Our bomb disposal teams need a tracked robot that inspects and removes suspect objects while the operator stays at a distance.
It travels in a van and works on streets, ramps and rough ground.

1. Volume: 30 robots a year. This is a premium product; reliability comes before price.
2. Stowed size: no more than 1,150 mm long, 650 mm wide and 900 mm high. Mass 150 kg with batteries.
3. Lifting: 12 kg at full reach, to the front or the side, on level ground.
4. Reach to the middle of the jaws: at least 1,400 mm from the arm's turning axis and 1,800 mm above ground. It must also pick objects off the ground in front.
5. Grip: objects up to 180 mm wide, and also straps, wires and pipes. Arm and gripper must hold their load if power fails.
6. Driving: 6 km/h on the level, and up and down a 35° ramp with the arm stowed. It should drag objects with a steady pull of 1,200 N.
7. Ground clearance: 80 mm under the hull's floor with the arm stowed.
8. Power: 48 V, to suit our chargers. Four hours of mixed work on a charge; batteries are changed without tools.
9. Connections: our charger lead ends in a T-coded M12 plug, our tether in an X-coded M12 plug.
10. Control: by radio, with the tether as reserve. The operator must see the way ahead, distant objects and the work between the jaws.
11. Safety: a stop button on the robot halts all motion, while the pictures stay live.
12. Environment: rain, mud and dust, with air from -20 to +45 °C.
13. Repair: a damaged gripper comes off in the field with hand tools.

---

**What the loads ask**

The hardest arm case is 12 kg at full stretch. The hardest drive case is the steady pull of 1,200 N, ahead of the 35° ramp. I also allow a 5 kN blow on one road wheel, about three times the robot's weight. My mass table adds up to 164 kg, not 150, so I size the drives for 164.

**Folding a long arm over a short hull**

A single boom of 1,400 mm can't stow inside 1,150 mm. A telescopic boom could, but it needs a sliding seal in mud and a cable that pays out. I choose two links, 626 and 555 mm, which fold over the deck, and a hand 320 mm from wrist axis to fingertips. The upper arm lies rearward and the forearm comes back forward beside it, rising higher. The shoulder stands 108 mm ahead of the turret axis and 558 mm up.

To the middle of the jaws the arm measures 626 + 555 + 296 = 1,477 mm from the shoulder. That gives 1,585 mm from the turret axis and 2,035 mm above ground.

**Tracks that follow the ground**

Wheels fixed to the hull would be simpler, but every kerb would reach the cameras. Each side therefore has five 130 mm wheels on 84 mm trailing arms, with torsion springs inside the hull. The end springs are stiffer, 2.6 against 0.9 N m a degree, because they also bear the track's tension. Rubber pads end the travel both ways.

The blow bends the stub axle most where its 15 mm journal begins: 5,000 N x 37 mm / 331 mm³ = 560 MPa. That calls for 42CrMo4 tempered to a yield of about 750 MPa. The corner there is drawn sharp, and needs a radius that clears the bearing. A polyurethane spring holds each idler forward with 150 N/mm x 12 mm = 1.8 kN and lets it recoil 25 mm.

**Driving up the ramp**

At the belt's cords the sprocket's radius is 82.5 mm. The slope alone asks 164 x 9.81 x sin 35° x 0.0825 / 2 = 38 N m a side, and about 42 with rolling losses. The steady pull asks more: 1,200 x 0.0825 / 2 = 49.5 N m a side, plus about 5 for rolling losses. A 1,200 W servo with a 25:1 right-angle gearbox would give only 47. I take 1,300 W and 28:1, which at 91% efficiency give 2.2 x 28 x 0.91 = 56 N m rated, and 75 peak. The rated torque takes about 32 A of the 35 that the traction controllers give steadily. At 200 rpm the robot does 6.2 km/h. The motors lie lengthwise in the tail. Two bearings in a separate cartridge carry the sprocket shaft, so track loads stay out of the gearbox.

Downhill the motors charge the packs. If these are full, too cold or too hot, two 4.7 ohm resistors on the side plates take 2 x 57.8² / 4.7 = 1,420 W for seconds and 400 W steadily.

**Torque, joint by joint**

The load alone asks 12 x 9.81 x 1.477 = 174 N m of the shoulder. With the arm's own mass I estimate 321 N m, and 342 while speeding up.

- **Shoulder.** Through a 160:1 strain wave gear at 70% efficiency, 342 N m needs 3.1 N m at its input. A 15:1 worm stage lets a slim 0.32 N m servo do it: 0.32 x 15 x 0.75 x 160 x 0.7 = 403 N m. The size 40 gear limits this to 382.
- **Elbow.** It needs 155 N m. A frameless 1.4 N m motor gives 1.4 x 160 x 0.7 = 157, which I rate at 156, and keeps the joint a closed drum.
- **Wrist pitch.** It needs 41 N m and has 47, from a smaller drum of the same layout.
- **Turret.** A 7.5:1 worm stage gives 100 N m. The loaded arm weighs about 357 N m about this axis, so the turret holds it across a side slope of 16°.
- **Wrist roll.** It has 15 N m, enough for 12 kg hung 127 mm off its axis.

Crossed roller bearings take the tilting moments in the first four; the roll spindle runs in two ball bearings. All five joints have spring brakes. The upper arm is a 70 x 3 mm tube of 6061: at most 342 N m / 10.1 cm³ = 34 MPa, against a yield of about 105 MPa in the softened metal at its welds.

**A grip that stays shut**

A 60 W gearmotor turns a bronze M10 screw. Its steel nut swings two cranks, and guide links keep the fingers parallel. With 2,500 N at the nut, each finger presses with 2,500 / 2 x 24 cos 24° / (92 cos 12°) = 305 N when shut, and 460 N at 200 mm. The thread climbs at only 3° and locks itself, so the jaws need no brake. A direct linear motor would need current to hold.

**Shapes for thirty a year**

This volume doesn't pay for casting dies.

- The hull is 5052 plate, laser-cut, folded and welded: 8 mm sides, 5 mm belly. The deck is screwed on over a sponge gasket.
- Joint housings are turned or milled 6061. The hand's spindle, palm and fingers are 7075, its cranks 42CrMo4.
- The motor cowl and camera mounts are sintered PA12.
- Tracks and tyres do need moulds, but simple two-part press moulds.

Reducers, bearings, motors, cameras, radio and batteries are bought.

**Wires through turning joints**

Capsule slip rings sit in the hollow axes of turret, shoulder and elbow, so no wire twists there. In the wrist's hollow axis the wires do twist, but over 170° at most, and a flat slip ring feeds the endlessly rolling hand. Two sealed cables join the deck to the arm base. Under the turret, a plain opening of 100 mm in the base plate would leave one wire 0.4 mm from a sharp edge. The opening is therefore 104 mm long, so that the wires cross its edge close to their tie, and the edge is rounded by 2 mm. Neighbouring M12 sockets differ in coding or number of pins. The stop button drops the main contactor, the traction controllers' enable inputs and the precharge. The 12 V supply for cameras and radio doesn't pass the contactor.

**Building and mending it**

1. Weld the hull, ream the pivot housings and coat it.
2. Fit springs and arms, then wheels, drives and tracks.
3. Fit the electronics, then the turret seat and deck.
4. Build each joint on the bench and add them outward from the base, threading wires at each stage.
5. Fit cameras and covers, slide in the batteries and prove the stop circuit.

The complete hand comes off with four screws and two plugs, once its lamp is unscrewed and one cable tie is cut. The batteries are two drawers behind a nose door with four thumb screws.

**Check against the brief**

The model that follows lacks the cooling asked for under Weather, the narrower tracks asked for under Size and the radius on the stub axles. These and the buyer's answer on mass hold up its release, as do the tests of the tilt limit, elbow, ramp and pull.

- **Volume and cost:** the processes suit 30 a year; not costed.
- **Size:** length and height met, 1,145 and about 800 mm. The width is 650 mm as drawn, with no margin for tolerances or the tracks' side play, so the tracks must be moulded narrower. As a track stretches, its idler can be set up to 6 mm forward; beyond 5 mm the robot is too long, and the track is due for renewal.
- **Mass:** missed, about 164 kg. The sprung running gear is the largest share, and I keep it. Taking out 14 kg would cost springing or strength: will the buyer accept 164 kg?
- **12 kg at full reach:** torques met at shoulder and wrist, 342 of 382 and 41 of 47 N m. The elbow has almost nothing spare, 155 of 156 N m on estimated masses and efficiency, so it isn't proven until measured on the bench. Over the side, load and arm tip with about 26 kg m about the wheels' outer faces, against 142 x 0.312 = 44 from the rest. Over the front it should stand to about 9° downhill; steeper ground needs the arm drawn in. From its tilt sensor and the joint angles, the computer stops any move of arm or tracks toward tipping, in every direction, reckoned both with 12 kg in the jaws and with none. Moves away from tipping stay free, or the robot would be stranded beside the suspect object. To be tested.
- **Reach:** met, 1,585 and 2,035 mm, and the fingertips reach the ground ahead: from a level upper arm, 558 mm up, forearm and hand reach 875 mm down.
- **Grip:** met, 200 mm. The pads close with 4 mm of squeeze on straps and wires, and a V in each finger takes pipes. Holding without power: provided by brakes and screw, to be tested.
- **Speed and ramp:** speed met, and on the ramp the torque, 42 of 56 N m rated. Grip and balance there aren't shown: the slope needs a friction of tan 35° = 0.70, to be tested, and a centre of mass that stays plumb above the ground between the end wheels, to be worked out. The controllers draw 12 A a side at most, which limits the climb to 12 x 48 / 42 x 0.0825 = 1.1 m/s, about 4 km/h at best. The computer keeps long descents slow whenever the packs take no charge, being full, too cold or too hot. It knows this from the bus voltage, which the controllers report and which then rises to the resistors' 57.8 V.
- **Pull:** not shown yet. Rated torque gives 2 x (56 - 5) / 0.0825 = 1,240 N after rolling losses, only 3% over, and those losses are an estimate that must be measured. Peak torque gives 2 x 75 / 0.0825 = 1,820 N before them for short drags, but at a weight of 1,610 N even 1,200 N needs a friction of 0.75 on the ground.
- **Clearance:** met under the floor, 90 mm. The swing arms beside it hang to 63 mm, and 12 kg at full reach lowers the hull to about 75 mm.
- **Four hours:** 1,920 Wh allow 480 W on average; to be tested.
- **48 V, battery change and connections:** met, with 48 V packs, thumb screws, a T-coded charger socket and an X-coded tether socket.
- **Radio, tether and views:** provided; range to be tested.
- **Stop:** to be proved on each robot.
- **Weather:** missed at +45 °C until the cooling of power board and packs is worked out; rain, mud, dust and cold to be tested. I estimate the power board's converters at 122 °C, of 125 allowed, in 69 °C air inside the hull. One of the board's transistors, at an estimated 54 W, and the copper at a fuse may overheat too. The converters and that transistor must shed their heat into the hull's plates, and the fuse needs wider copper. This must also keep the packs' cells, which run warmer than the air round them, below 60 °C, the usual limit for discharging lithium-ion cells; to be worked out, then measured at +45 °C. Charging is usually allowed only from 0 to 45 °C: outside that the packs' protection refuses it and leaves braking to the resistors. The cooling must be settled before boards are ordered.
- **Gripper change:** met.

design.py (build123d, millimetres) builds the pieces and their assembly, and ends with product, the parts list, where each made piece names the folder of its shop programs. Its other words: bodies: what moves as one, the first standing still; joins: how the copies of a body hold; joints: a tree, each at 0 in the pose drawn; stops: copies that meet at the end of a range; loops: pins that close a linkage; couples: gears, screws, belts and cables; springs: their two ends; cables: drawn only; order: each copy with the way it comes from, and how far; show: about six seconds of the product at work; yearly: how many are made in a year; spec: the ratings, loads, sizes and flows of such a product; drives: what moves each axis; tools: tool points with their payload; harnesses: wires and cables with their ends, holds and runs, cut to length. Part 1 of 5:

FILE: design.py
"""Tracked bomb disposal robot: a sprung twin-track carrier with a five-joint arm and a gripper, arm stowed.

+x is the robot's right, +y is ahead, z is up. Joint pieces are built about z, which points to the joint's
output, with z = 0 on the seat of the output bearing and +x toward the link pad or the worm motor.
"""
from collections import defaultdict
from contextlib import contextmanager
from functools import cache
from math import asin, atan2, cos, degrees, hypot, pi, radians, sin, tan
from types import SimpleNamespace as Sizes

from build123d import *


# ---------------------------------------------------------------- threads and fits
PITCH = {3: 0.5, 4: 0.7, 5: 0.8, 6: 1, 8: 1.25, 10: 1.5, 12: 1.75}
CLEAR = {3: 3.4, 4: 4.5, 5: 5.5, 6: 6.6, 8: 9, 10: 11, 12: 12.5}  # ISO 273 clearance holes, but a closer one for M12
HEAD = {3: 5.5, 4: 7, 5: 8.5, 6: 10, 8: 13, 10: 16}  # ISO 4762 head diameters
HEX_KEY = {3: 2.5, 4: 3, 5: 4, 6: 5, 8: 6, 10: 8}
SEAT, TIGHT = 0.012, 0.02  # m5 shaft under a bearing; N7 bore round it, or P9 keyway
BOND = 0.03  # play of a seat for retaining compound
PRESS = 0.04  # interference between two made pieces
SLIP = 0.04  # clearance of a pilot
LEAD_IN = 0.5
SHEET_SEAL, SEALED = 0.5, 0.4  # flat gaskets as cut, and as squeezed
FLAT = 0.8  # depth of the flat that drives a wave generator or a brake disc

# ---------------------------------------------------------------- hull
HULL_X, SIDE_T, FLOOR_T, FLOOR_BEND = 205, 8, 5, 8
INSIDE_X = HULL_X - SIDE_T
TAIL_Y, NOSE_Y, BELLY_Z, DECK_Z = -540, 500, 90, 325
DECK_T, GASKET_T, GASKET_SET, FRAME_T, FRAME_W = 4, 3, 2, 10, 22  # sponge gaskets as cut, and as squeezed
DECK_SPACER_D = 10  # spacers in the gasket, on which the deck is screwed down hard
FLOOR_Z, UNDER_DECK = BELLY_Z + FLOOR_T, DECK_Z - DECK_T
FRAME_TOP = UNDER_DECK - GASKET_SET
HULL_LENGTH, HULL_MID = NOSE_Y - TAIL_Y, (NOSE_Y + TAIL_Y) / 2
KEEL = [(TAIL_Y, FRAME_TOP), (TAIL_Y, 130), (-470, BELLY_Z), (450, BELLY_Z), (NOSE_Y, 140), (NOSE_Y, FRAME_TOP)]
TOW_EYES, TOW_EYE_D = [(-553, 300), (514, 303)], 16
SEAM_Y, SEAM_BAR = 84, 40  # the deck cover comes off behind the arm's base
DECK_SCREWS = ([(s * 186, HULL_MID + 168 * k) for s in (-1, 1) for k in range(-3, 4)] + [(0, HULL_MID + s * 504) for s in (-1, 1)]
               + [(x, SEAM_Y + s * SEAM_BAR / 4) for x in (-186, -87, 87, 186) for s in (-1, 1)])
BULKHEAD_Y, BULKHEAD_T, SEAT_T, SEAT_SIZE = (160, 330), 12, 12, (346, 280)
SEAT_SCREW_X = (-140, -90, 90, 140)
CABLE_SLOT, CABLE_SLOT_AT = (120, 19), (-50, 280.5)
BATTERY = Sizes(box=(112, 92), long=320, ears=(136, 30, 4), lead_in=4, handle=30, handle_drop=18, x=74, z=212)  # two drawers
SILL_Z, DRAWER_Y = BATTERY.z - BATTERY.box[1] / 2, BULKHEAD_Y[1] + BULKHEAD_T / 2
RUNNER = Sizes(w=118, high=17, t=2, rear=140)  # the channel in which a drawer slides
DOOR = Sizes(plate=(330, 130, 4), opening=(300, 98), screws=(220, 114), nut=6.4, post=20, squeeze=2)  # in the nose
DOOR_Z = SILL_Z - RUNNER.t + DOOR.opening[1] / 2
RAIL_X, RAIL_W, RAIL_H, RAIL_Y = 121, 20, 15, (-160, -10)
RAIL_TOP, TRAY_FEET = FLOOR_Z + RAIL_H, [(s * RAIL_X, y) for s in (-1, 1) for y in RAIL_Y]
TRAY_Y, TRAY, MOUNT_H = -110, (262, 226, 4), 20
TRAY_TOP = RAIL_TOP + MOUNT_H + TRAY[2]
POWER_BOARD, POWER_HOLES, POWER_AT = (170, 110), (160, 100), (-25, -57)
DRIVER, DRIVER_HOLES, BOARD_T, SPACER_H = (110, 50), (102, 42), 1.6, 5
DRIVER_PLUGS = {"J1": (-47, 0), "J2": (47, 0), "J3": (34, 0), "J4": (-36, 8), "J5": (-36, -7)}
POWER_PLUGS = {"J1": (-67, 42), "J2": (-67, 6), "J3": (-18, 31), "J4": (12, 31), "J5": (58, 40), "J6": (58, 22), "J7": (66, 2), "J8": (70, -18), "J9": (65, -46),
               "J10": (-76, 24), "J11": (11.5, -42), "J12": (-16, -46), "J13": (-63, -46), "J14": (47, -47), "J15": (20, 47), "J16": (31.5, 47)}
BLEEDER = Sizes(box=(150, 60, 30), feet=(162, 0), at=(30, 255))  # a braking resistor on each of the hull's sides, which cool them
COMPUTER = Sizes(box=(104, 84, 50), feet=(116, 64), at=(-50, -170))
RADIO = Sizes(box=(64, 84, 36), feet=(76, 64), at=(64, -170))
CONTACTOR = Sizes(d=40, high=50, feet=54, at=(95, -62))
TRACTION = Sizes(box=(130, 70, 32), feet=(142, 30), at=(-340, 255))
VIDEO = Sizes(box=(100, 40, 30), feet=(112, 0), at=(82, 283))
ANTENNA_AT, ANTENNA_H, VENT_AT = (-165, -498), 430, (97, -488)
MAIN_SWITCH_AT, STOP_AT, TETHER_AT, LAMP_AT = (-50, 257), (63, 248), (20, 249), (20, 286)
PANEL_AT, PANEL, PANEL_SCREWS, PANEL_PORT = (-8, 184), (62, 70, 4), (48, 54), 36
NOSE_CAMERA = Sizes(box=(120, 36, 26), feet=(132, 0), at=(0, 297))
DECK_BOX = Sizes(box=(70, 44, 34), at=(138, -22), sockets=(-14, 14), screws=58, high=17)
PORT = 16  # M16 x 1.5 thread of the M12 panel sockets and glands

# ---------------------------------------------------------------- running gear
TRACK_X, TRACK_W, BELT_T, PAD_H, TOOTH_H, TRACK_PITCHES = 275, 100, 5, 10, 16, 66
CORDS_T = 1.6
# Steel guide teeth, which the sprocket drives. They taper on all sides from the cords on; ramp is the chamfer of the discs beside them
TOOTH = Sizes(root=20, across=27, taper=20, rivet=12, keys=28, ramp=1)
WHEEL_D, TYRE_T, WHEEL_W, TOOTH_GAP = 130, 6, 74, 26
DISC_W, WHEEL_X = (WHEEL_W - TOOTH_GAP) / 2, TRACK_X - WHEEL_W / 2
WHEEL_Z, WHEEL_Y = PAD_H + BELT_T + WHEEL_D / 2, [356 - 164 * k for k in range(5)]
TOP_RUN, IDLER_D, ROLLER_D, SPROCKET_D, SPROCKET_TEETH = 250, 100, 66, 160, 14
IDLER, SPROCKET = (510, TOP_RUN - IDLER_D / 2), (-473, TOP_RUN - SPROCKET_D / 2)
ROLLERS = [(y, TOP_RUN - ROLLER_D / 2) for y in (158, -162)]
OUTER_BEARING, CAP_SEAT, HUB_BORE, HUB_D = 54, 38, 21, 40  # along a wheel's bore; the hub cap's seat; the hub between the discs
SWING, SWING_DROOP, SWING_T, SWING_HUB, SWING_TIP = 84, 30, 15, 19, 17  # trailing arms at ride height
PIVOTS = [(y + SWING * cos(radians(SWING_DROOP)), WHEEL_Z + SWING * sin(radians(SWING_DROOP))) for y in WHEEL_Y]
PIVOT_IN, PIVOT_OUT, PIVOT_BORE, BUSH_L, BUSH_FLANGE, PIVOT_GROOVE, LEVER_T, LEVER_PIN = 154, 211, 23, 10, 1.5, 2.6, 12, 6
SWING_X, LEVER_X = PIVOT_OUT + BUSH_FLANGE, PIVOT_IN - BUSH_FLANGE - 0.2 - LEVER_T
SPRING = Sizes(outer=25, pitch=9.6, wrap=1170, leg=45, x=191.5, on_nose=-37.5)  # on_nose: how the first station's coil is turned
# 0.9 N m a degree in the middle, 2.6 at the ends, which also bear the track's tension. The robot's weight winds each spring by `wound` degrees;
# from there its arm can fall by `droop` and rise by `travel`. The lever's first `take_up` degrees wind nothing: they only lay the coil's ends
# against the pivot housing
MIDDLE_STATION, END_STATION = Sizes(wire=7, take_up=9, wound=9, droop=8, travel=22), Sizes(wire=9, take_up=3, wound=7, droop=6, travel=17)
STATIONS = [END_STATION, *[MIDDLE_STATION] * 3, END_STATION]
SPRING_SEAT = (50, 10, 2)  # keeps the spring's fixed leg off the aluminium
FINGER_D, FINGER_ON_LEG = 10, 32
FINGER_R = hypot(SPRING.outer + FINGER_D / 2, FINGER_ON_LEG)
HEEL = Sizes(long=36, tip=7, slope=-15, stop=16, stop_l=22, buffer=26)  # on the arm, against its rubber-faced droop stop
BUMP, BUMP_PAD_T, BUMP_AHEAD, BUMP_SCREWS = (35, 20, 23), 12, 10, 18
SWING_MID, AXLE_ROOT, AXLE_D, AXLE_COLLAR = SWING_X + SWING_T / 2, SWING_X + SWING_T, 20, 26
GUIDE = Sizes(d=12, long=30, washer=2.5, play=0.2)  # ISO 7379 shoulder screws, on which a tensioner slides
SLIDE = Sizes(w=40, long=156, bolts=(57, 112), back=25, forth=6, lug=25)  # drawn back, the idler lets the track's teeth over the wheels
SLIDE_T = GUIDE.long - SIDE_T - GUIDE.washer - GUIDE.play
RECOIL = Sizes(d=32, bore=13.5, free=125, fitted=113, out=22, rod=175, screwed=12)  # 1.8 kN as fitted, 5.5 kN with the idler knocked right back
JACK_BLOCK = (20, 40, 40)
JACK_Y = IDLER[0] - SLIDE.long - RECOIL.fitted - JACK_BLOCK[0] / 2
GEARBOX_X, GEARBOX_PCD, CARTRIDGE_D, CARTRIDGE_END = 140, 82, 66, 229
DRIVE_BEARINGS, DISC_PCD = (160, 205), 54
DRIVE_DOWEL = Sizes(d=10, long=20)  # takes the final drive's torque into the side plate

# ---------------------------------------------------------------- arm
TURRET_Y, TURRET_Z = 245, 420
SHOULDER = (36, 353, 558)
UPPER_ARM, UPPER_SLOPE, FOREARM, FOREARM_SLOPE, HAND_SLOPE = 626, 9.4, 555, 22, 16
ELBOW_X, WRIST_X, UPPER_X = 51, -28, 98
BASE, HOOD_T, HOOD_BEND, WALL_T = (356, 300, 6), 2, 2, 6
HOOD = [(178, 2), (154, 2), (154, 26), (80, 67)]  # half of the hood's outer line above the base plate
BASE_TOP = DECK_Z + BASE[2]
BASE_SCREWS = [(s * 167, 62 * k) for s in (-1, 1) for k in range(-2, 3)]
BASE_SOCKETS = [(-112, 20), (-62, 32), (112, 20)]
CASE_BOLTS = [(-56, -56), (-56, 56), (56, -56), (56, 62)]
TURRET_BOARD_Y = 110
HOOD_LID = Sizes(plate=(148, 72), opening=(118, 56), screws=(134, 44))  # over the turret's driver
COWL = Sizes(w=74, h=62, corner=17, long=108, wall=3, screws=88, grooves=24)
BEARING_W, SEAL_W, FLANGE_TOP, DRUM_WALL = 15, 2.5, 21, 10  # crossed roller bearings, face seals, output flange and drums
RING_70 = Sizes(bore=70, od=140, race=104, inner=84, outer=125, m=6)
RING_55 = Sizes(bore=55, od=120, race=85, inner=65, outer=105, m=5)
RING_35 = Sizes(bore=35, od=95, race=66, inner=45, outer=83, m=4)
# Strain wave cup sets; reach is from the bearing's seat back to the circular spline's far face
SIZE_40 = Sizes(n=40, od=135, w=17, pcd=120, m=6, cup=45.6, teeth=101.6, boss=64, boss_t=8.5, pilot=32, boss_pcd=50, boss_m=10, reach=47, shaft=25, tube=18, ring=RING_70, drum=160)
SIZE_32 = Sizes(n=32, od=110, w=14, pcd=100, m=5, cup=37.8, teeth=81.3, boss=52, boss_t=7, pilot=26, boss_pcd=40, boss_m=8, reach=39, shaft=25, tube=18, ring=RING_55, drum=134)
SIZE_20 = Sizes(n=20, od=70, w=7.5, pcd=62, m=3, cup=28.8, teeth=50.8, boss=32, boss_t=4.5, pilot=16, boss_pcd=24, boss_m=5, reach=30, shaft=17, tube=12, ring=RING_35, drum=104)
SPLINE_HOLES = 16
SPLINE_PILOT, PLATE_PILOT = 5, 4  # how deep a circular spline stands in its gear case, and a bearing plate in its motor carrier
TUBE_BUSH = {18: 20, 12: 10}  # lengths of the PTFE-lined bushes, 1 thick, that centre a cable tube in its hollow shaft
TUBE_PLAY = 0.05  # ground off the drawn tube
WORM_BOLTS, DRUM_BOLTS = ([s * (k + 0.5) * 360 / SPLINE_HOLES for k in used for s in (-1, 1)] for used in ((0, 3, 4, 6), (1, 3, 5, 7)))  # angles
WORM = Sizes(centres=30, depth=17, pad=90, d=18, ratio={"turret": 7.5, "shoulder": 15}, back=32, slope=20)  # first stage
# A relief along the worm's bore, away from the wheel. The worm goes in `shift` off its axis until it is `short` of home, so that its far bearing passes the wheel's tips
WORM_RELIEF = Sizes(d=20, off=1.5, deep=106, shift=2.25, short=6.5)
TURRET_CASE_T, SHOULDER_CASE_T = 50, 47
MOTOR_D, MOTOR_PCD, MOTOR_FLANGE, MOTOR_FLANGE_SCREWS = 45, 34, (84, 56, 10), (70, 16)
TURRET_MOTOR_L, SHOULDER_MOTOR_L = 125, 160
CAN_D, CAN_WALL, CAN_L, CAN_FLANGE_T = 56, 3, 170, 5
READER_D, READER_PCD, READER_T = 56, 48, 8
CAPSULE = Sizes(d=15.9, long=50, shaft=8, proud=4, sunk=10.5)  # slip ring in the cable tubes of turret, shoulder and elbow
ANCHOR_T = 4
# Frameless motors with their bearings and brakes
ELBOW_MOTOR = Sizes(gear=SIZE_32, od=85, stack=13, long=24, gap=63, bore=51, rim=2.2, bearing=(25, 37, 7), brake=72, brake_t=12, brake_pcd=63, ring=30, end=-94, cap=24)
WRIST_MOTOR = Sizes(gear=SIZE_20, od=50, stack=14, long=22, gap=35, bore=26, rim=1.6, bearing=(17, 26, 5), brake=48, brake_t=10, brake_pcd=41, ring=23, end=-72, cap=29)
BODY_D, BODY_FOOT, BODY_H, CHEEK_BOLTS, CABLE_WAY_Z = 110, 10, 55, [(-44, 22), (-21, 22), (44, 20), (44, 45)], 33
CHEEK_DOWELS, DOWEL_D, DOWEL_L = CHEEK_BOLTS[::3], 12, 12  # sleeves round two of the bolts carry the shoulder's torque
DROP = Sizes(long=224, tip=28, slope=26, wall=9, case=30, cover=30, floor=4, edge=8, board=(90, -10))
DROP_MOUNTS = [(-42, 0), (0, 42), (0, -42), (110, 28)]
TUBE_D, TUBE_WALL, TUBE_OFFSET, LINK_FLANGE_D, LINK_FLANGE_T, LINK_PCD = 70, 3, 19, 98, 10, 85
CLAMP_SCREW, CLAMP_PAD, CLAMP_AT, CLAMP_TURN = TUBE_D / 2 + 12, TUBE_D / 2 + 14, 205, 60
WORK_LAMP = Sizes(d=46, long=115, high=30, front=-10, screws=(16, 0), port=52)
KNUCKLE_PAD, KNUCKLE_TOP, KNUCKLE_RELIEF, ELBOW_PAD, WRIST_PAD = 90, 108, 40, 78, 56
ELBOW_TRAY = Sizes(w=50, foot=20, long=140, t=3, drop=15, board=80)
BOX = Sizes(long=235, high=80, wide=60, floor=6, wall=10, lid=3, board=135)
BOX_SCREWS = ([(BOX.long - 7 - 43 * k, s * 34.5) for k in range(6) for s in (-1, 1)] + [(BOX.long - 7, 0)]
              + [(-34.5 * cos(radians(a)), 34.5 * sin(radians(a))) for a in (-67.5, -22.5, 22.5, 67.5)])  # all round the lid
JUNCTION = Sizes(box=(56, 44, 30), at=72, sockets=(-12, 12), screws=42, high=16)
NECK_END, NECK_PCD, BARREL_D, BARREL_BORE, BARREL_PCD, SPIGOT_L = 410, 34, 88, 76, 62, 16
NECK_D, NECK_VENT = 58, Sizes(at=298, turn=30)
ZOOM = Sizes(at=462, high=66, d=38, box=(48, 72, 38), left=38, ahead=14, sockets=(-14, 14))
ROLL = Sizes(back=63, front=145, side=44, lobe=31, centres=63, lid=3, front_lid=6, module=1.5, teeth=(32, 52), face=8, bores=(12, 51), gears=136, bearings=(112, 127), nose=152)  # long enough for a braked actuator
ROLL_SEAL = Sizes(bore=55, od=63, w=5)
ROLL_EAVES, ROLL_RIDGE = (ROLL.side, 52), (18, ROLL.centres + ROLL.lobe)
ROLL_LID_SCREWS = [(s * x, y) for x, y in ((37, -37), (39, 31), (33.5, 61)) for s in (-1, 1)]
ROLL_MOUNTS, HAND_PORT = [(s, h) for s in (72, 92) for h in (-25, 25)], (82, 0)
ROLL_UNIT = Sizes(d=55, long=66, pcd=47, flange=34, flange_pcd=24, proud=5)
GRIP_UNIT, PALM_PCD = Sizes(d=42, long=66, pcd=32), 45
SLIP_DISC = Sizes(d=42, t=3, bar=(72, 24))  # pancake slip ring behind the grip motor, and its brush board
# The nut's 2500 N give 300 N at the pads when shut and 460 N when wide open; no link carries more than 1 kN along it
GRIP = Sizes(pivot=(25, 180), offset=(18, -14), link=92, lever=24, lever_angle=-12, plate=22, link_t=6, finger=48, inset=8, opening=200, squeeze=4, nut=(32, 20))
PEG = Sizes(d=10, slot=10.1, deep=5)  # on each drive link, in a cross slot of the nut
JAW = Sizes(w=28, start=8, vee_at=22.5, flank=14, slope=20, pad=(12, 28, 5))  # a flat tip for straps and wires, and a cross V for pipes
PIN_SINK, THRUST_T = 4, 4  # the link pins' shoulders stand this deep in palm and fingers; thrust bearing with its washers
JAW_SHUT, JAW_OPEN = (degrees(asin((gap / 2 + GRIP.inset - GRIP.pivot[0]) / GRIP.link)) for gap in (-GRIP.squeeze, GRIP.opening))
NUT_SHUT, NUT_AT, NUT_OPEN = (GRIP.pivot[1] + GRIP.lever * sin(radians(a + GRIP.lever_angle)) for a in (JAW_SHUT, 0, JAW_OPEN))
GRIP_THREAD, GRIP_SCREW_END = ROLL.nose + 8, round(NUT_OPEN) + 9
GRIP_SEAL = Sizes(bore=10.5, root=8.1, w=2, at=ROLL.nose + 5.5)  # an 8 x 1.5 O-ring in the grip screw runs in the palm's bore
HAND_LAMP = Sizes(box=(36, 28, 26), feet=(46, 0), at=133)
HAND_CAMERA = Sizes(d=19, long=50, lens=(-40, 86, 150), aim=(1, -2, 10))  # over the roll housing's right edge, it looks down between the jaws
HOLDER = Sizes(t=6, collar=25, long=30, screws=(18, 0), at=(121, 39))

UP, DOWN = (Align.CENTER, Align.CENTER, Align.MIN), (Align.CENTER, Align.CENTER, Align.MAX)
X, Y, Z = Vector(1, 0, 0), Vector(0, 1, 0), Vector(0, 0, 1)


# ================================================================ features
def polar(r, angle, about=(0, 0)):
    return about[0] + r * cos(radians(angle)), about[1] + r * sin(radians(angle))


def circle_of(pcd, count, start=0.0):
    return [polar(pcd / 2, start + 360 * k / count) for k in range(count)]


def corners(size, about=(0, 0)):
    return sorted({(about[0] + i * size[0] / 2, about[1] + j * size[1] / 2) for i in (-1, 1) for j in (-1, 1)})


def facing(origin, normal, x_dir):
    return Location(Plane(origin, x_dir, normal))


def on(face, points):
    """Places on a face, whose z points out of the metal."""
    return [face * Pos(*p) for p in points]


def above(z, points=((0, 0),)):
    return on(Pos(0, 0, z), points)


def below(z, points=((0, 0),)):
    return [Pos(*p, z) * Rot(180, 0, 0) for p in points]


def turned(*profile, mode=Mode.ADD):
    """Revolves an outline of (diameter, z) about z."""
    with BuildSketch(Plane.XZ) as outline:
        Polygon(*[(d / 2, z) for d, z in profile], align=None)
    revolve(outline.sketch, Axis.Z, mode=mode)


def ring(bore, od, z0, z1, edge=0.0):
    if edge:
        turned((bore, z0), (od - 2 * edge, z0), (od, z0 + edge), (od, z1 - edge), (od - 2 * edge, z1), (bore, z1))
    else:
        turned((bore, z0), (od, z0), (od, z1), (bore, z1))


def slab(size, z0, z1, r=0.0, at=(0, 0), mode=Mode.ADD):
    with BuildSketch(Plane.XY.offset(z0)) as outline:
        with Locations(at):
            RectangleRounded(*size[:2], r) if r else Rectangle(*size[:2])
    extrude(outline.sketch, z1 - z0, mode=mode)


def hexagon(flats, z0, z1, mode=Mode.ADD):
    with BuildSketch(Plane.XY.offset(z0)) as outline:
        RegularPolygon(flats / 2, 6, major_radius=False)
    extrude(outline.sketch, z1 - z0, mode=mode)


def drive_flat(d, z0, z1, mode):
    """Cut from a shaft, or added in its hub."""
    slab((2 * FLAT, d / 2), z0, z1, at=(d / 2, 0), mode=mode)


def bosses(places, d, height):
    with Locations(*places):
        Cylinder(d / 2, height, align=UP)


def drilled(places, d, depth):
    with Locations(*places):
        Cylinder(d / 2, depth, align=DOWN, mode=Mode.SUBTRACT)


def countersunk(places, d, mouth):
    with Locations(*places):
        Cone(d / 2, mouth / 2, (mouth - d) / 2, align=DOWN, mode=Mode.SUBTRACT)


def bored(places, d, depth):
    """A seat with its lead-in."""
    drilled(places, d, depth)
    countersunk(places, d, d + 2 * LEAD_IN)


def counterbored(places, m, depth, sink):
    drilled(places, CLEAR[m], depth)
    drilled(places, HEAD[m] + 1, sink)


def tapped(places, m, depth):
    """A blind thread, with the tap drill three pitches deeper."""
    drilled(places, m, depth)
    drilled(places, m - PITCH[m], depth + 3 * PITCH[m])


def folded(line, thickness, radius):
    """Section of a sheet whose outer face follows the line; the metal lies to the line's left."""
    points = [Vector(*p) for p in line]
    ways = [(b - a).normalized() for a, b in zip(points, points[1:])]
    normals = [Z.cross(w) for w in ways]
    mitres = [normals[0], *[(a + b) / (1 + a.dot(b)) for a, b in zip(normals, normals[1:])], normals[-1]]
    inner = [p + m * thickness for p, m in zip(points, mitres)]
    with BuildSketch() as section:
        Polygon(*points, *inner[::-1], align=None)
        for k, (a, b) in enumerate(zip(ways, ways[1:]), 1):
            tight, wide = (inner[k], points[k]) if a.cross(b).Z > 0 else (points[k], inner[k])
            fillet(section.vertices().sort_by_distance(tight)[0], radius)
            fillet(section.vertices().sort_by_distance(wide)[0], radius + thickness)
    return section.sketch


def teardrop(r0, r1, length):
    """Two circles on the x axis and their tangents."""
    angle = 90 - degrees(asin((r0 - r1) / length))
    with BuildSketch() as outline:
        with BuildLine():
            ThreePointArc(polar(r0, angle), (-r0, 0), polar(r0, -angle))
            Line(polar(r0, -angle), polar(r1, -angle, (length, 0)))
            ThreePointArc(polar(r1, -angle, (length, 0)), (length + r1, 0), polar(r1, angle, (length, 0)))
            Line(polar(r1, angle, (length, 0)), polar(r0, angle))
        make_face()
    return outline.sketch


def gasket_for(face):
    """A flat gasket with the outline and the holes of this face."""
    with BuildPart() as gasket:
        extrude(Pos(0, 0, -face.center().Z) * face, SHEET_SEAL, Z)
    return gasket.part


def underside(part):
    return part.faces().sort_by(Axis.Z)[0]


def ahead(slope):
    return Vector(0, cos(radians(slope)), sin(radians(slope)))


def seen_from(frame, point):
    """A point of the robot on a joint's own xy plane."""
    return tuple((frame.inverse() * Pos(point)).position)[:2]


# ================================================================ joint frames
ELBOW = Vector(0, *SHOULDER[1:]) - ahead(UPPER_SLOPE) * UPPER_ARM
WRIST = ELBOW + ahead(FOREARM_SLOPE) * FOREARM
AT_TURRET = facing((0, TURRET_Y, TURRET_Z), Z, -Y)
AT_BODY = Pos(0, TURRET_Y, TURRET_Z + FLANGE_TOP)
AT_SHOULDER = facing(SHOULDER, X, -ahead(WORM.slope))
AT_DROP = facing(SHOULDER, X, -ahead(DROP.slope)) * Pos(0, 0, -SIZE_40.reach - SHOULDER_CASE_T)
AT_KNUCKLE = facing(SHOULDER, X, -ahead(UPPER_SLOPE))
AT_ELBOW = facing(ELBOW + X * ELBOW_X, -X, ahead(UPPER_SLOPE))
AT_BOX = facing(ELBOW + X * (ELBOW_X - FLANGE_TOP), -X, ahead(FOREARM_SLOPE))
ALONG_FOREARM = facing(ELBOW, ahead(FOREARM_SLOPE), -X)
ON_FOREARM = facing(ELBOW, ahead(FOREARM_SLOPE + 90), X)
AT_WRIST = facing(WRIST + X * WRIST_X, -X, -ahead(FOREARM_SLOPE))
AT_PLATE = facing(WRIST + X * WRIST_X, -X, ahead(HAND_SLOPE))
ALONG_HAND = facing(WRIST, ahead(HAND_SLOPE), -X)
CHEEK_X = SHOULDER[0] - SIZE_40.reach
KNUCKLE_FACE = facing((KNUCKLE_PAD, -TUBE_OFFSET, UPPER_X - SHOULDER[0]), X, Y)
ELBOW_FACE = facing((ELBOW_PAD, -TUBE_OFFSET, ELBOW_X - UPPER_X), X, Y)
WRIST_FACE = facing((WRIST_PAD, 0, WRIST_X), X, Y)
TAIL, NOSE = facing((0, TAIL_Y, 0), -Y, X), facing((0, NOSE_Y, 0), Y, -X)
DOORWAY = NOSE * Pos(0, DOOR_Z)


def bump_seat(pivot, station):
    """Middle and slope of a bump block whose pad lies flat on the arm at the end of its travel."""
    rise = SWING_DROOP - station.travel
    slope = rise + degrees(asin((SWING_HUB - SWING_TIP) / SWING))
    over_tip = polar(SWING_TIP + BUMP_PAD_T + BUMP[1] / 2, slope + 90, polar(-SWING, rise, pivot))
    return polar(BUMP_AHEAD, slope, over_tip), slope


def bump_screws(pivot, station):
    middle, slope = bump_seat(pivot, station)
    return [polar(s * BUMP_SCREWS / 2, slope, middle) for s in (-1, 1)]


def droop_stop(pivot, station):
    slope = HEEL.slope + station.droop
    normal = slope + 90 - degrees(asin((SWING_HUB - HEEL.tip) / HEEL.long))
    return polar(HEEL.tip + HEEL.buffer / 2, normal, polar(HEEL.long, slope, pivot))


def make_side_plate():
    with BuildPart() as plate:
        with BuildSketch() as outline:
            Polygon(*KEEL[1:5], (532, 200), (532, DECK_Z), (-570, DECK_Z), (-570, 282), (TAIL_Y, 262), align=None)
            fillet(outline.vertices(), FLOOR_BEND + FLOOR_T)
        extrude(amount=SIDE_T)
        holes = [(TOW_EYES, TOW_EYE_D), (PIVOTS, 30.2), (ROLLERS, CLEAR[12]), ([polar(GEARBOX_PCD / 2, 0, SPROCKET)], DRIVE_DOWEL.d),
                 ([polar(GEARBOX_PCD / 2, 45 + 90 * k, SPROCKET) for k in range(4)], CLEAR[6]),
                 ([(IDLER[0] - back, IDLER[1]) for back in SLIDE.bolts], GUIDE.d), ([droop_stop(*pair) for pair in zip(PIVOTS, STATIONS)], 8),
                 ([p for pivot, station in zip(PIVOTS, STATIONS) for p in bump_screws(pivot, station)], 6),
                 (corners(TRACTION.feet, TRACTION.at) + corners(BLEEDER.feet, BLEEDER.at), 4)]
        for points, d in holes:
            drilled(above(SIDE_T, points), d, SIDE_T)
        bored(above(SIDE_T, [SPROCKET]) + below(0, [SPROCKET]), CARTRIDGE_D, SIDE_T)
    return plate.part


def make_belly_plate():
    with BuildPart() as belly:
        extrude(Plane.YZ * folded(KEEL, FLOOR_T, FLOOR_BEND), INSIDE_X, both=True)
        for point, d in ((MAIN_SWITCH_AT, 40.4), (STOP_AT, 16.3), (TETHER_AT, PORT), (LAMP_AT, 12.3), (PANEL_AT, PANEL_PORT)):
            drilled(on(TAIL, [point]), d, FLOOR_T)
        drilled(on(TAIL, corners(PANEL_SCREWS, PANEL_AT)), 4, FLOOR_T)
        with BuildSketch(DOORWAY):
            RectangleRounded(*DOOR.opening, 6)
        extrude(amount=-FLOOR_T, mode=Mode.SUBTRACT)
        drilled(on(DOORWAY, corners(DOOR.screws)), DOOR.nut, FLOOR_T)  # M5 self-clinching nuts
        drilled(on(NOSE, [NOSE_CAMERA.at]), 18, FLOOR_T)
        drilled(on(NOSE, corners(NOSE_CAMERA.feet, NOSE_CAMERA.at)), 4, FLOOR_T)
    return belly.part


def deck_rim(length, thickness, hole):
    with BuildPart() as rim:
        slab((2 * INSIDE_X, length), 0, thickness, at=(0, HULL_MID))
        for y0, y1 in ((TAIL_Y + FLOOR_T + FRAME_W, SEAM_Y - SEAM_BAR / 2), (SEAM_Y + SEAM_BAR / 2, NOSE_Y - FLOOR_T - FRAME_W)):
            slab((2 * (INSIDE_X - FRAME_W), y1 - y0), 0, thickness, 6, (0, (y0 + y1) / 2), Mode.SUBTRACT)
        drilled(above(thickness, DECK_SCREWS), hole, thickness)
    return rim.part


def make_deck_frame():
    return deck_rim(HULL_LENGTH - 2 * FLOOR_T, FRAME_T, 5)


def make_deck_gasket():
    return deck_rim(HULL_LENGTH, GASKET_T, DECK_SPACER_D)


def turret_bolts():
    """Where the arm's base and its gear case are bolted down, from the turret's axis."""
    return (BASE_SCREWS, 6), ([(v, -u) for u, v in CASE_BOLTS], 8)


def deck_screws(y0, y1):
    return [(x, y) for x, y in DECK_SCREWS if y0 < y < y1]


def deck_plate(y0, y1):
    slab((2 * INSIDE_X - 1, y1 - y0), 0, DECK_T, 2, (0, (y0 + y1) / 2))
    drilled(above(DECK_T, deck_screws(y0, y1)), CLEAR[5], DECK_T)
    countersunk(above(DECK_T, deck_screws(y0, y1)), CLEAR[5], 11.2)


def make_fore_deck():
    with BuildPart() as deck:
        deck_plate(SEAM_Y + 0.3, NOSE_Y)
        for points, m in turret_bolts():
            drilled(on(Pos(0, TURRET_Y, DECK_T), points), CLEAR[m], DECK_T)
    return deck.part


def make_deck_cover():
    with BuildPart() as cover:
        deck_plate(TAIL_Y, SEAM_Y - 0.3)
        for point, d in ((ANTENNA_AT, PORT + 0.3), (VENT_AT, 12.3), (DECK_BOX.at, 26)):
            drilled(above(DECK_T, [point]), d, DECK_T)
        drilled(above(DECK_T, corners((DECK_BOX.screws, 0), DECK_BOX.at)), 4, DECK_T)
    return cover.part


def make_battery_door():
    t = DOOR.plate[2]
    with BuildPart() as door:
        slab(DOOR.plate, 0, t, 7)
        drilled(above(t, corners(DOOR.screws)), CLEAR[5], t)
    return door.part


POST_L = NOSE_Y + GASKET_SET - (DRAWER_Y + BATTERY.ears[2] + BATTERY.handle) - (MOUNT_H - DOOR.squeeze)


def make_door_post():
    """Its buffer presses on a drawer's handle, so that the shut door holds the packs."""
    with BuildPart() as post:
        bosses(above(0), DOOR.post, POST_L)
        tapped(above(POST_L), 6, 14)
    return post.part


RUNNER_LINE = [(s * RUNNER.w / 2, z) for s, z in ((-1, RUNNER.high), (-1, 0), (1, 0), (1, RUNNER.high))]


def make_battery_runner():
    with BuildPart() as runner:
        extrude(Plane.XZ * folded(RUNNER_LINE, RUNNER.t, RUNNER.t), (NOSE_Y - RUNNER.rear) / 2, both=True)
    return runner.part


def make_door_gasket():
    with BuildPart() as gasket:
        slab(DOOR.plate, 0, GASKET_T, 7)
        slab(DOOR.opening, 0, GASKET_T, 6, mode=Mode.SUBTRACT)
        drilled(above(GASKET_T, corners(DOOR.screws)), CLEAR[5], GASKET_T)
    return gasket.part


def make_bulkhead():
    top, waist = UNDER_DECK - SEAT_T, INSIDE_X - 36
    with BuildPart() as wall:
        with BuildSketch():
            half = [(RAIL_X, FLOOR_Z), (waist, 150), (waist, 240), (INSIDE_X, 240), (INSIDE_X, top)]
            Polygon(*half, *[(-x, z) for x, z in half[::-1]], align=None)
            with Locations(*corners((2 * BATTERY.x, 0), (0, SILL_Z - RUNNER.t))):  # the runners lie on the sills
                RectangleRounded(RUNNER.w + 0.6, BATTERY.box[1] + RUNNER.t + 1, 3, align=(Align.CENTER, Align.MIN), mode=Mode.SUBTRACT)
            with Locations(CABLE_SLOT_AT):
                SlotOverall(*CABLE_SLOT, mode=Mode.SUBTRACT)
        extrude(amount=BULKHEAD_T / 2, both=True)
        tapped([facing((x, top, 0), Y, X) for x in SEAT_SCREW_X], 6, 12)
        drilled(above(BULKHEAD_T / 2, corners(VIDEO.feet, VIDEO.at)), 4, BULKHEAD_T)
    return wall.part


def make_turret_seat():
    with BuildPart() as seat:
        slab(SEAT_SIZE, 0, SEAT_T, 8)
        for x in (-115, 115):
            slab((70, 120), 0, SEAT_T, 15, (x, 0), Mode.SUBTRACT)
        for points, m in turret_bolts():
            drilled(above(SEAT_T, points), m, SEAT_T)
        counterbored(above(SEAT_T, [(x, y - TURRET_Y) for x in SEAT_SCREW_X for y in BULKHEAD_Y]), 6, SEAT_T, 6.5)
    return seat.part


def make_floor_rail():
    with BuildPart() as rail:
        slab((TRAY[0], RAIL_W), 0, RAIL_H)
        drilled(above(RAIL_H, corners((2 * RAIL_X, 0))), 6, RAIL_H)
    return rail.part


def make_electronics_tray():
    t = TRAY[2]
    with BuildPart() as tray:
        slab(TRAY, 0, t, 6, (0, TRAY_Y))
        drilled(above(t, TRAY_FEET), CLEAR[6], t)
        drilled(above(t, power_board_holes(POWER_AT)), 3, t)
        drilled(above(t, corners(COMPUTER.feet, COMPUTER.at) + corners(RADIO.feet, RADIO.at) + corners((0, CONTACTOR.feet), CONTACTOR.at)), 4, t)
    return tray.part


def make_tail_panel():
    with BuildPart() as panel:
        slab(PANEL, 0, PANEL[2], 5)
        drilled(above(PANEL[2], corners(PANEL_SCREWS)), CLEAR[4], PANEL[2])
        drilled(above(PANEL[2]), PORT, PANEL[2])
    return panel.part


def make_panel_gasket():
    with BuildPart() as gasket:
        slab(PANEL, 0, SHEET_SEAL, 5)
        drilled(above(SHEET_SEAL, corners(PANEL_SCREWS)), CLEAR[4], SHEET_SEAL)
        drilled(above(SHEET_SEAL), PANEL_PORT, SHEET_SEAL)
    return gasket.part


def socket_box(size):
    """A hood over a cable port, with two sockets in its -y wall."""
    w, d, h = size.box
    with BuildPart() as box:
        slab((w, d), 0, h, 5)
        slab((size.screws - 10, d - 14), 0, h - 3, 5, (0, 2), Mode.SUBTRACT)
        counterbored(above(h, corners((size.screws, 0))), 4, h, h - 10)
        drilled([facing((x, -d / 2, size.high), -Y, X) for x in size.sockets], PORT, 13)
        drilled([facing((x, -d / 2, size.high), -Y, X) for x in size.sockets], PORT - 1.5, 17.5)
    return box.part


def make_deck_socket_box():
    return socket_box(DECK_BOX)


def make_deck_box_gasket():
    return gasket_for(underside(make_deck_socket_box()))


def power_board_holes(about=(0, 0)):
    return corners(POWER_HOLES, about) + corners((0, POWER_HOLES[1]), about)


def make_power_board():
    with BuildPart() as board:
        slab(POWER_BOARD, 0, BOARD_T)
        drilled(above(BOARD_T, power_board_holes()), 3.2, BOARD_T)
    return board.part


def make_joint_driver():
    with BuildPart() as board:
        slab(DRIVER, 0, BOARD_T)
        drilled(above(BOARD_T, corners(DRIVER_HOLES)), 3.2, BOARD_T)
    return board.part


# ================================================================ running gear
TRACK_WHEELS = [(SPROCKET, SPROCKET_D / 2), ((WHEEL_Y[-1], WHEEL_Z), WHEEL_D / 2), ((WHEEL_Y[0], WHEEL_Z), WHEEL_D / 2), (IDLER, IDLER_D / 2)]


def track_wraps(lift):
    """For each wheel that turns the belt: centre, radius, and the angles at which the belt comes on and runs off."""
    pairs = zip(TRACK_WHEELS, TRACK_WHEELS[1:] + TRACK_WHEELS[:1])
    off = [degrees(atan2(b[1] - a[1], b[0] - a[0]) + asin((ra - rb) / hypot(b[0] - a[0], b[1] - a[1]))) - 90 for (a, ra), (b, rb) in pairs]
    return [(c, r + lift, off[k - 1], off[k - 1] + (off[k] - off[k - 1]) % 360) for k, (c, r) in enumerate(TRACK_WHEELS)]


def track_loop(lift):
    wraps = track_wraps(lift)
    with BuildSketch() as loop:
        with BuildLine():
            for (c, r, a0, a1), (c2, r2, _, _) in zip(wraps, wraps[1:] + wraps[:1]):
                ThreePointArc(polar(r, a0, c), polar(r, (a0 + a1) / 2, c), polar(r, a1, c))
                Line(polar(r, a1, c), polar(r2, a1, c2))
        make_face()
    return loop.sketch


def track_stations():
    """Evenly spaced places on the belt's cords, z outward, from the top of the sprocket."""
    wraps = track_wraps(BELT_T / 2)
    arcs = [radians(a1 - a0) * r for _, r, a0, a1 in wraps]
    runs = [(Vector(polar(r2, a1, c2)) - Vector(polar(r, a1, c))).length for (c, r, _, a1), (c2, r2, _, _) in zip(wraps, wraps[1:] + wraps[:1])]
    pitch, along, places = (sum(arcs) + sum(runs)) / TRACK_PITCHES, 0, []
    for (c, r, a0, _), arc, run in zip(wraps, arcs, runs):
        while along < arc + run - 0.01:
            angle = a0 + degrees(min(along, arc) / r)
            places.append(facing(polar(r, angle, c), polar(1, angle), polar(1, angle + 90)) * Pos(max(along - arc, 0), 0))
            along += pitch
        along -= arc + run
    return places


def guide_tooth():
    """Riveted through the cords, whose middle is z = 0; the tread pad covers its head, and its flanks run down into the running face."""
    with BuildPart() as tooth:
        with BuildSketch(Plane.XY.reverse()):
            Rectangle(TOOTH.root, TOOTH.across)
        extrude(amount=BELT_T / 2 + TOOTH_H, taper=TOOTH.taper)
        bosses(above(0), TOOTH.rivet, 2)
    return tooth.part


def make_track_cords():
    tooth = guide_tooth()
    with BuildPart() as band:
        extrude(track_loop((BELT_T + CORDS_T) / 2) - track_loop((BELT_T - CORDS_T) / 2), TRACK_W / 2, both=True)
        drilled([place * p for place in track_stations() for p in above(BELT_T / 2, corners((0, 2 * TOOTH.keys)))], 10, BELT_T)  # the rubber keys through
        for s in (-1, 1):  # two ribs, flush with the running face, centre the cords in the mould
            extrude(Pos(0, 0, s * TOOTH.keys) * (track_loop(BELT_T / 2) - track_loop(0)), 0.75, both=True)
        with Locations(*track_stations()):
            add(tooth)
    return band.part


def track_body():
    with BuildPart() as cleat:
        for z, half in ((0, 16), (BELT_T / 2 + PAD_H + 1, 14)):  # tread pad, stepped toward its ends
            with BuildSketch(Plane.XY.offset(z)):
                edge = [(half - 3, 1 - TRACK_W / 2), (half - 2.5, -22), (half, -16), (half, 16), (half - 2.5, 22), (half - 3, TRACK_W / 2 - 1)]
                Polygon(*edge, *[(-x, -y) for x, y in edge], align=None)
        loft(ruled=True)
    with BuildPart() as track:
        extrude(track_loop(BELT_T) - track_loop(0), TRACK_W / 2, both=True)
        with Locations(*track_stations()):
            add(cleat.part)
        extrude(track_loop(BELT_T + PAD_H), TRACK_W, both=True, mode=Mode.INTERSECT)
    return track.part


def make_track():
    body, cords = track_body(), make_track_cords()
    with BuildPart() as track:
        add(body)
        add(cords, mode=Mode.SUBTRACT)
    return track.part


def double_wheel(d, waist, dish):
    """Two discs on one hub, with seats for two 6202 bearings and the hub cap. The outboard bearing stops on the spacer, short of its seat's floor."""
    w, rim, ramp, floor = WHEEL_W, d - 18, TOOTH.ramp, OUTER_BEARING - 0.3
    seat = 35 - SEAT  # M6, as the outer rings turn
    with BuildPart() as wheel:
        turned((36, 0), (d - 2, 0), (d, 1), (d, DISC_W - ramp), (d - 2 * ramp, DISC_W), (waist, DISC_W), (waist, w - DISC_W), (d - 2 * ramp, w - DISC_W),
               (d, w - DISC_W + ramp), (d, w - 1), (d - 2, w), (rim, w), (rim - 2 * dish, w - dish), (CAP_SEAT + 1, w - dish), (CAP_SEAT, w - dish - LEAD_IN),
               (CAP_SEAT, w - 9), (36, w - 9), (seat, w - 9.5), (seat, floor), (28, floor), (26, floor - 1), (HUB_BORE, floor - 1),
               (HUB_BORE, 12), (26, 12), (28, 11), (seat, 11), (seat, LEAD_IN))
    return wheel.part


def make_wheel_spacer():
    """Stands between the inner rings of a wheel's bearings."""
    with BuildPart() as spacer:
        ring(16, HUB_BORE - 0.5, 11, OUTER_BEARING)
    return spacer.part


def make_road_wheel():
    return double_wheel(WHEEL_D - 2 * TYRE_T, HUB_D, 2)


def make_idler():
    return double_wheel(IDLER_D, HUB_D, 2)


def make_return_roller():
    return double_wheel(ROLLER_D, 30, 2)


def make_tyre():
    with BuildPart() as tyre:
        ring(WHEEL_D - 2 * TYRE_T, WHEEL_D, -DISC_W / 2, DISC_W / 2, 2 * TOOTH.ramp)
    return tyre.part


def make_hub_cap():
    d = CAP_SEAT + 2 * PRESS
    with BuildPart() as cap:
        turned((0, 0), (32, 0), (32, -6), (CAP_SEAT - 1, -6), (d, -5.5), (d, 0), (43, 0), (43, 1.5), (41, 2.5), (14, 2.5), (10, 4.5), (0, 4.5))
        drilled(above(2.5, circle_of(25, 4, 45)), 4, 1.5)  # a pin spanner twists it out
    return cap.part


def wheel_journal():
    """Outline of an axle from the wheel's inner face outward, with the DIN 471 groove."""
    d, clip = 15 - SEAT, OUTER_BEARING + 11  # g6: the inner rings stand still, and slide on
    return [(20, 0), (d, 0), (d, 12), (14.6, 13), (14.6, OUTER_BEARING - 2), (d, OUTER_BEARING - 1), (d, clip), (14.3, clip), (14.3, clip + 1.1), (d, clip + 1.1), (d, clip + 3), (13, clip + 4), (0, clip + 4)]


def welded_axle(face, thickness):
    """Its spigot stands in a plate whose outer face is given, and its collar is welded all round."""
    root, d = face - WHEEL_X, AXLE_D - SLIP
    end = root - thickness + LEAD_IN
    with BuildPart() as axle:
        turned((0, end), (d - 2, end), (d, end + 1), (d, root), (AXLE_COLLAR, root), (AXLE_COLLAR, -5), (20, -2), *wheel_journal())
    return axle.part


def make_stub_axle():
    return welded_axle(AXLE_ROOT, SWING_T)


def make_idler_axle():
    return welded_axle(HULL_X + SLIDE_T, SLIDE_T)


def make_roller_axle():
    root = HULL_X - WHEEL_X
    with BuildPart() as axle:
        turned((0, root - 25), (9.6, root - 25), (12, root - 23.8), (12, root), (20, root), *wheel_journal())
    return axle.part


def make_swing_arm():
    with BuildPart() as arm:
        with BuildSketch():
            add(teardrop(SWING_HUB, SWING_TIP, SWING))
            add(teardrop(SWING_HUB, HEEL.tip, HEEL.long), rotation=180 - SWING_DROOP + HEEL.slope)
        extrude(amount=SWING_T / 2, both=True)
        drilled(above(SWING_T / 2, [(0, 0), (SWING, 0)]), AXLE_D, SWING_T)
    return arm.part


def make_pivot_shaft():
    with BuildPart() as shaft:
        ring(0, 20 - SLIP, 0, AXLE_ROOT + 4 - LEVER_X, 1)
        drilled([facing((0, 10, LEVER_T / 2), Y, X)], LEVER_PIN, 20)
    return shaft.part


def make_pivot_housing(bore=PIVOT_BORE):
    length, wall = PIVOT_OUT - PIVOT_IN, HULL_X - PIVOT_IN
    with BuildPart() as housing:
        turned((0, 0), (29, 0), (30, LEAD_IN), (30, wall), (40, wall), (40, length), (0, length))
        drilled(above(length), bore, length)
        countersunk(above(length) + below(0), bore, PIVOT_BORE + 2 * LEAD_IN)
    return housing.part

def make_pivot_spacer():
    """Stands on the inner bush, and forms the O-ring's groove with the outer one."""
    with BuildPart() as spacer:
        ring(20.5, PIVOT_BORE - 0.1, BUSH_L, PIVOT_OUT - PIVOT_IN - BUSH_L - PIVOT_GROOVE)
    return spacer.part


def make_spring_lever():
    with BuildPart() as lever:
        extrude(teardrop(16, 8, FINGER_R), LEVER_T)
        bosses(above(LEVER_T, [(FINGER_R, 0)]), FINGER_D, 13)
        drilled(above(LEVER_T), 20, LEVER_T)
        drilled([facing((0, 17, LEVER_T / 2), Y, X)], LEVER_PIN, 34)
    return lever.part


def coil_radius(station):
    return SPRING.outer - station.wire / 2


def torsion_spring(station, left):
    with BuildPart() as spring:
        with BuildLine() as wire:
            coil = Helix(SPRING.pitch, SPRING.pitch * SPRING.wrap / 360, coil_radius(station), lefthand=left)
            leg = Line(coil @ 0 + Y * (SPRING.leg if left else -SPRING.leg), coil @ 0)
            Line(coil @ 1, coil @ 1 - X * (SPRING.leg + station.wire))
        with BuildSketch(Plane(leg @ 0, z_dir=leg % 0)):
            Circle(station.wire / 2)
        sweep(path=wire.wire())
        split(bisect_by=Plane.YZ.offset(-SPRING.leg))  # the leg is cropped square
    return spring.part


def make_left_spring():
    return torsion_spring(MIDDLE_STATION, True)


def make_right_spring():
    return torsion_spring(MIDDLE_STATION, False)


def make_left_end_spring():
    return torsion_spring(END_STATION, True)


def make_right_end_spring():
    return torsion_spring(END_STATION, False)


def make_spring_seat():
    with BuildPart() as seat:
        slab(SPRING_SEAT, 0, SPRING_SEAT[2], 2)
    return seat.part


def make_bump_block():
    with BuildPart() as block:
        slab(BUMP, 0, BUMP[2])
        drilled(above(BUMP[2], corners((BUMP_SCREWS, 0))), CLEAR[6], BUMP[2])
    return block.part


def make_bump_pad():
    with BuildPart() as pad:
        slab((BUMP[0] - 6, SWING_T + 1), 0, BUMP_PAD_T, 2)
    return pad.part


def make_droop_buffer():
    with BuildPart() as buffer:
        ring(HEEL.stop, HEEL.buffer, -BUMP_PAD_T / 2, BUMP_PAD_T / 2)
    return buffer.part


ROD_SEAT = facing((-SLIDE.long, 0, RECOIL.out), -X, Y)


def make_tensioner_slide():
    """The recoil spring pushes on its lug, and the rod in the lug holds it back."""
    with BuildPart() as slide:
        with BuildSketch():
            Circle(SLIDE.w / 2)
            Rectangle(SLIDE.long, SLIDE.w, align=(Align.MAX, Align.CENTER))
            with Locations(*[((SLIDE.back - SLIDE.forth) / 2 - bolt, 0) for bolt in SLIDE.bolts]):
                SlotOverall(SLIDE.back + SLIDE.forth + GUIDE.d, GUIDE.d + GUIDE.play, mode=Mode.SUBTRACT)
        extrude(amount=SLIDE_T)
        slab((SLIDE.lug, SLIDE.w), 0, RECOIL.out + RECOIL.d / 2, at=(SLIDE.lug / 2 - SLIDE.long, 0))
        drilled(above(SLIDE_T), AXLE_D, SLIDE_T)
        tapped([ROD_SEAT], 12, RECOIL.screwed + 3)
    return slide.part


def make_nut_plate():
    """Takes both guide screws of a tensioner, whose shoulders pass through the hull's side."""
    pitch = SLIDE.bolts[1] - SLIDE.bolts[0]
    with BuildPart() as plate:
        slab((pitch + 25, 25), 0, 10)
        drilled(above(10, corners((pitch, 0))), 10, 10)
    return plate.part


def make_jack_block():
    length, _, height = JACK_BLOCK
    with BuildPart() as block:
        slab(JACK_BLOCK, 0, height)
        drilled([facing((length / 2, 0, RECOIL.out), X, Y)], RECOIL.bore, length)
    return block.part


def make_bearing_cartridge():
    """Its shoulder is bolted hard to the side plate; an O-ring of 1.5 mm cord seals its spigot in the plate's bore."""
    wall, end, seat, spigot = INSIDE_X - GEARBOX_X, CARTRIDGE_END - GEARBOX_X, 52 - TIGHT, CARTRIDGE_D - SLIP
    inner, outer, groove = DRIVE_BEARINGS[0] + 15 - GEARBOX_X, DRIVE_BEARINGS[1] - GEARBOX_X, wall + SIDE_T / 2
    with BuildPart() as cartridge:
        turned((61, 0), (94, 0), (96, 1), (96, wall), (spigot, wall), (spigot, groove - 1), (CARTRIDGE_D - 2.4, groove - 1), (CARTRIDGE_D - 2.4, groove + 1), (spigot, groove + 1),
               (spigot, wall + SIDE_T), (CARTRIDGE_D - 1, wall + SIDE_T + 2), (CARTRIDGE_D - 1, end - 1), (CARTRIDGE_D - 3, end), (53, end), (seat, end - LEAD_IN),
               (seat, outer), (45, outer), (45, inner), (seat, inner), (seat, 5), (54, 4), (60, 4), (60, LEAD_IN))
        drilled(above(wall, circle_of(GEARBOX_PCD, 4, 45)), CLEAR[6], wall)
        drilled(above(wall, [(GEARBOX_PCD / 2, 0)]), DRIVE_DOWEL.d, DRIVE_DOWEL.long / 2 + 2)
    return cartridge.part


def drive_keys():
    """DIN 6885 keys on the drive shaft: place on the keyway's floor, length, width and height."""
    return (facing((6.5, 0, GEARBOX_X - 16), X, Z), 28, 6, 6), (facing((8.5, 0, TRACK_X), X, Z), 22, 8, 7)


def make_drive_shaft():
    d, clip, collar, hub = 25 + SEAT, DRIVE_BEARINGS[0], DRIVE_BEARINGS[1] + 15, TRACK_X - TOOTH_GAP / 2
    start, end = GEARBOX_X - 34, hub + TOOTH_GAP - LEAD_IN
    with BuildPart() as shaft:
        turned((0, start), (18, start), (20 - SLIP, start + 1), (20 - SLIP, clip - 6), (23, clip - 6), (d, clip - 5), (d, clip - 1.3), (23.9, clip - 1.3), (23.9, clip), (d, clip),
               (d, collar), (31, collar), (35, collar + 2), (35, hub), (25 - SLIP, hub), (25 - SLIP, end - LEAD_IN), (24, end), (0, end))
        for place, length, width, height in drive_keys():
            with BuildSketch(place):
                SlotOverall(length, width - TIGHT)
            extrude(amount=height, mode=Mode.SUBTRACT)
        tapped(above(end), 8, 16)
    return shaft.part


def make_sprocket():
    r = SPROCKET_D / 2
    with BuildPart() as star:
        with BuildSketch() as outline:
            Circle(r)
            with PolarLocations(r, SPROCKET_TEETH, 90):  # pockets for the teeth
                Polygon((1, -12.5), (1, 12.5), (-TOOTH_H - 3, 5.5), (-TOOTH_H - 3, -5.5), align=None, mode=Mode.SUBTRACT)
            fillet([v for v in outline.vertices() if hypot(v.X, v.Y) < r - TOOTH_H], 4.5)
        extrude(amount=TOOTH_GAP / 2, both=True)
        drilled(above(TOOTH_GAP / 2), 25, TOOTH_GAP)
        slab((15.8, 8), -TOOTH_GAP / 2, TOOTH_GAP / 2, at=(7.9, 0), mode=Mode.SUBTRACT)  # DIN 6885 keyway
        drilled(above(TOOTH_GAP / 2, circle_of(DISC_PCD, 6, 30)), 6, TOOTH_GAP)
    return star.part


def make_sprocket_disc():
    d = SPROCKET_D
    with BuildPart() as disc:
        turned((36, 0), (d - 2 * TOOTH.ramp, 0), (d, TOOTH.ramp), (d, DISC_W - 1), (d - 2, DISC_W), (d - 24, DISC_W), (d - 32, DISC_W - 4), (36, DISC_W - 4))
        drilled(above(DISC_W, circle_of(92, 6)), 25, DISC_W)
        counterbored(above(DISC_W - 4, circle_of(DISC_PCD, 3, 30)), 6, DISC_W, 5)
    return disc.part


def make_sprocket_washer():
    with BuildPart() as washer:
        ring(CLEAR[8], 35, 0, 14, 1)
    return washer.part


# ================================================================ arm base
HOOD_LINE = HOOD + [(-x, z) for x, z in HOOD[::-1]]
WORM_Z = TURRET_Z - SIZE_32.reach - WORM.depth - BASE_TOP


def make_base_plate():
    t = BASE[2]
    with BuildPart() as plate:
        slab(BASE, 0, t, 4)
        slab((56, 104), 0, t, 20, (0, 24), Mode.SUBTRACT)  # room for the cables under the turret
        fillet(plate.edges().group_by(Axis.Z)[-1].sort_by_distance((0, 24, t))[:8], 2)  # they cross its upper edge
        for points, m in turret_bolts():
            drilled(above(t, points), CLEAR[m], t)
        drilled(above(t, corners(DRIVER_HOLES, (0, TURRET_BOARD_Y))), 3, t)
    return plate.part


def make_base_hood():
    with BuildPart() as hood:
        extrude(Plane.XZ * folded(HOOD_LINE, HOOD_T, HOOD_BEND), BASE[1] / 2, both=True)
        drilled(above(HOOD[-1][1]), SIZE_32.drum + 2, HOOD_T)
        drilled(above(HOOD_T, BASE_SCREWS), 7, HOOD_T)
        slab(HOOD_LID.opening, HOOD[-1][1] - HOOD_T, HOOD[-1][1], 4, (0, TURRET_BOARD_Y), Mode.SUBTRACT)
        drilled(above(HOOD[-1][1], corners(HOOD_LID.screws, (0, TURRET_BOARD_Y))), 5.4, HOOD_T)  # M4 self-clinching nuts
    return hood.part


def make_hood_lid():
    with BuildPart() as lid:
        slab(HOOD_LID.plate, 0, HOOD_T, 6)
        drilled(above(HOOD_T, corners(HOOD_LID.screws)), CLEAR[4], HOOD_T)
    return lid.part


def make_hood_lid_gasket():
    return gasket_for(underside(make_hood_lid()))


def base_wall():
    """A gable that stands just inside the hood."""
    with BuildSketch() as outline:
        Polygon((HOOD[1][0], -10), *HOOD_LINE[2:-2], (-HOOD[1][0], -10), align=None)
        offset(amount=-HOOD_T - 0.4, kind=Kind.INTERSECTION)
        fillet(outline.vertices(), HOOD_BEND)
        Rectangle(BASE[0], 20, align=(Align.CENTER, Align.MAX), mode=Mode.SUBTRACT)
    extrude(outline.sketch, WALL_T)


def make_base_front_wall():
    with BuildPart() as wall:
        base_wall()
    return wall.part


def make_base_rear_wall():
    with BuildPart() as wall:
        base_wall()
        drilled(above(WALL_T, [(WORM.centres, WORM_Z)]), MOTOR_D + 3, WALL_T)
        slab((MOTOR_D + 3, 40), 0, WALL_T, at=(WORM.centres, WORM_Z + 20), mode=Mode.SUBTRACT)  # the motor drops in from above
        drilled(above(WALL_T, BASE_SOCKETS), PORT, WALL_T)
        drilled(above(WALL_T, corners((COWL.screws, 0), (WORM.centres, WORM_Z))), 4, WALL_T)
    return wall.part


def make_motor_cowl():
    with BuildPart() as cowl:
        slab((COWL.screws + 12, COWL.h), 0, COWL.wall, 4)
        with BuildSketch() as outline:
            Rectangle(COWL.w, COWL.h)
            chamfer(outline.vertices(), COWL.corner)
        extrude(amount=COWL.long)
        chamfer(cowl.edges().group_by(Axis.Z)[-1], 2)
        with BuildSketch():
            offset(outline.sketch, -COWL.wall, kind=Kind.INTERSECTION)
        extrude(amount=COWL.long - COWL.wall, mode=Mode.SUBTRACT)
        for at in corners((COWL.grooves, COWL.h)):  # lengthwise grooves
            slab((3, 2), COWL.wall, COWL.long, at=at, mode=Mode.SUBTRACT)
        drilled(above(COWL.wall, corners((COWL.screws, 0))), CLEAR[4], COWL.wall)
    return cowl.part


# ================================================================ features that all four strain wave joints share
def spline_bolts(gear, angles):
    return [polar(gear.pcd / 2, a) for a in angles]


def reducer_seats(gear, angles):
    """In a drum: seats of the output bearing and its seal, room for the flexspline, and the threads of bearing and spline."""
    web = gear.reach - gear.w
    drilled(above(BEARING_W), gear.ring.od + 2 * SEAL_W, 3)
    bored(above(BEARING_W - 3), gear.ring.od, BEARING_W - 3)
    drilled(above(0), gear.ring.race + 4, 1)
    drilled(above(0), round(gear.teeth + 3), web)
    tapped(above(0, circle_of(gear.ring.outer, 8, 22.5)), gear.ring.m, gear.ring.m + 7.5)
    drilled(above(0, spline_bolts(gear, angles)), gear.m, web)
    drilled(above(0, spline_bolts(gear, angles)), CLEAR[gear.m], web - 2 * gear.m - 3)


def output_hub(gear):
    """On a link: the hub that passes through the output bearing and carries the flexspline and the cable tube."""
    d, end, pilot = gear.ring.bore - SLIP, gear.cup - gear.reach, gear.pilot - SLIP
    turned((0, end - 4), (pilot - 1, end - 4), (pilot, end - 4 + LEAD_IN), (pilot, end), (d - 1, end), (d, end + LEAD_IN), (d, BEARING_W),
           (gear.ring.race - 8, BEARING_W), (gear.ring.race - 8, BEARING_W + 1), (0, BEARING_W + 1))
    tapped(below(end, circle_of(gear.boss_pcd, 8, 22.5)), gear.boss_m, 2 * gear.boss_m - 1)
    bored(below(end - 4), gear.tube, 10 - (end - 4))  # the tube is bonded in, and cures once its bush centres it
    drilled(below(10), gear.tube - 2, 25)
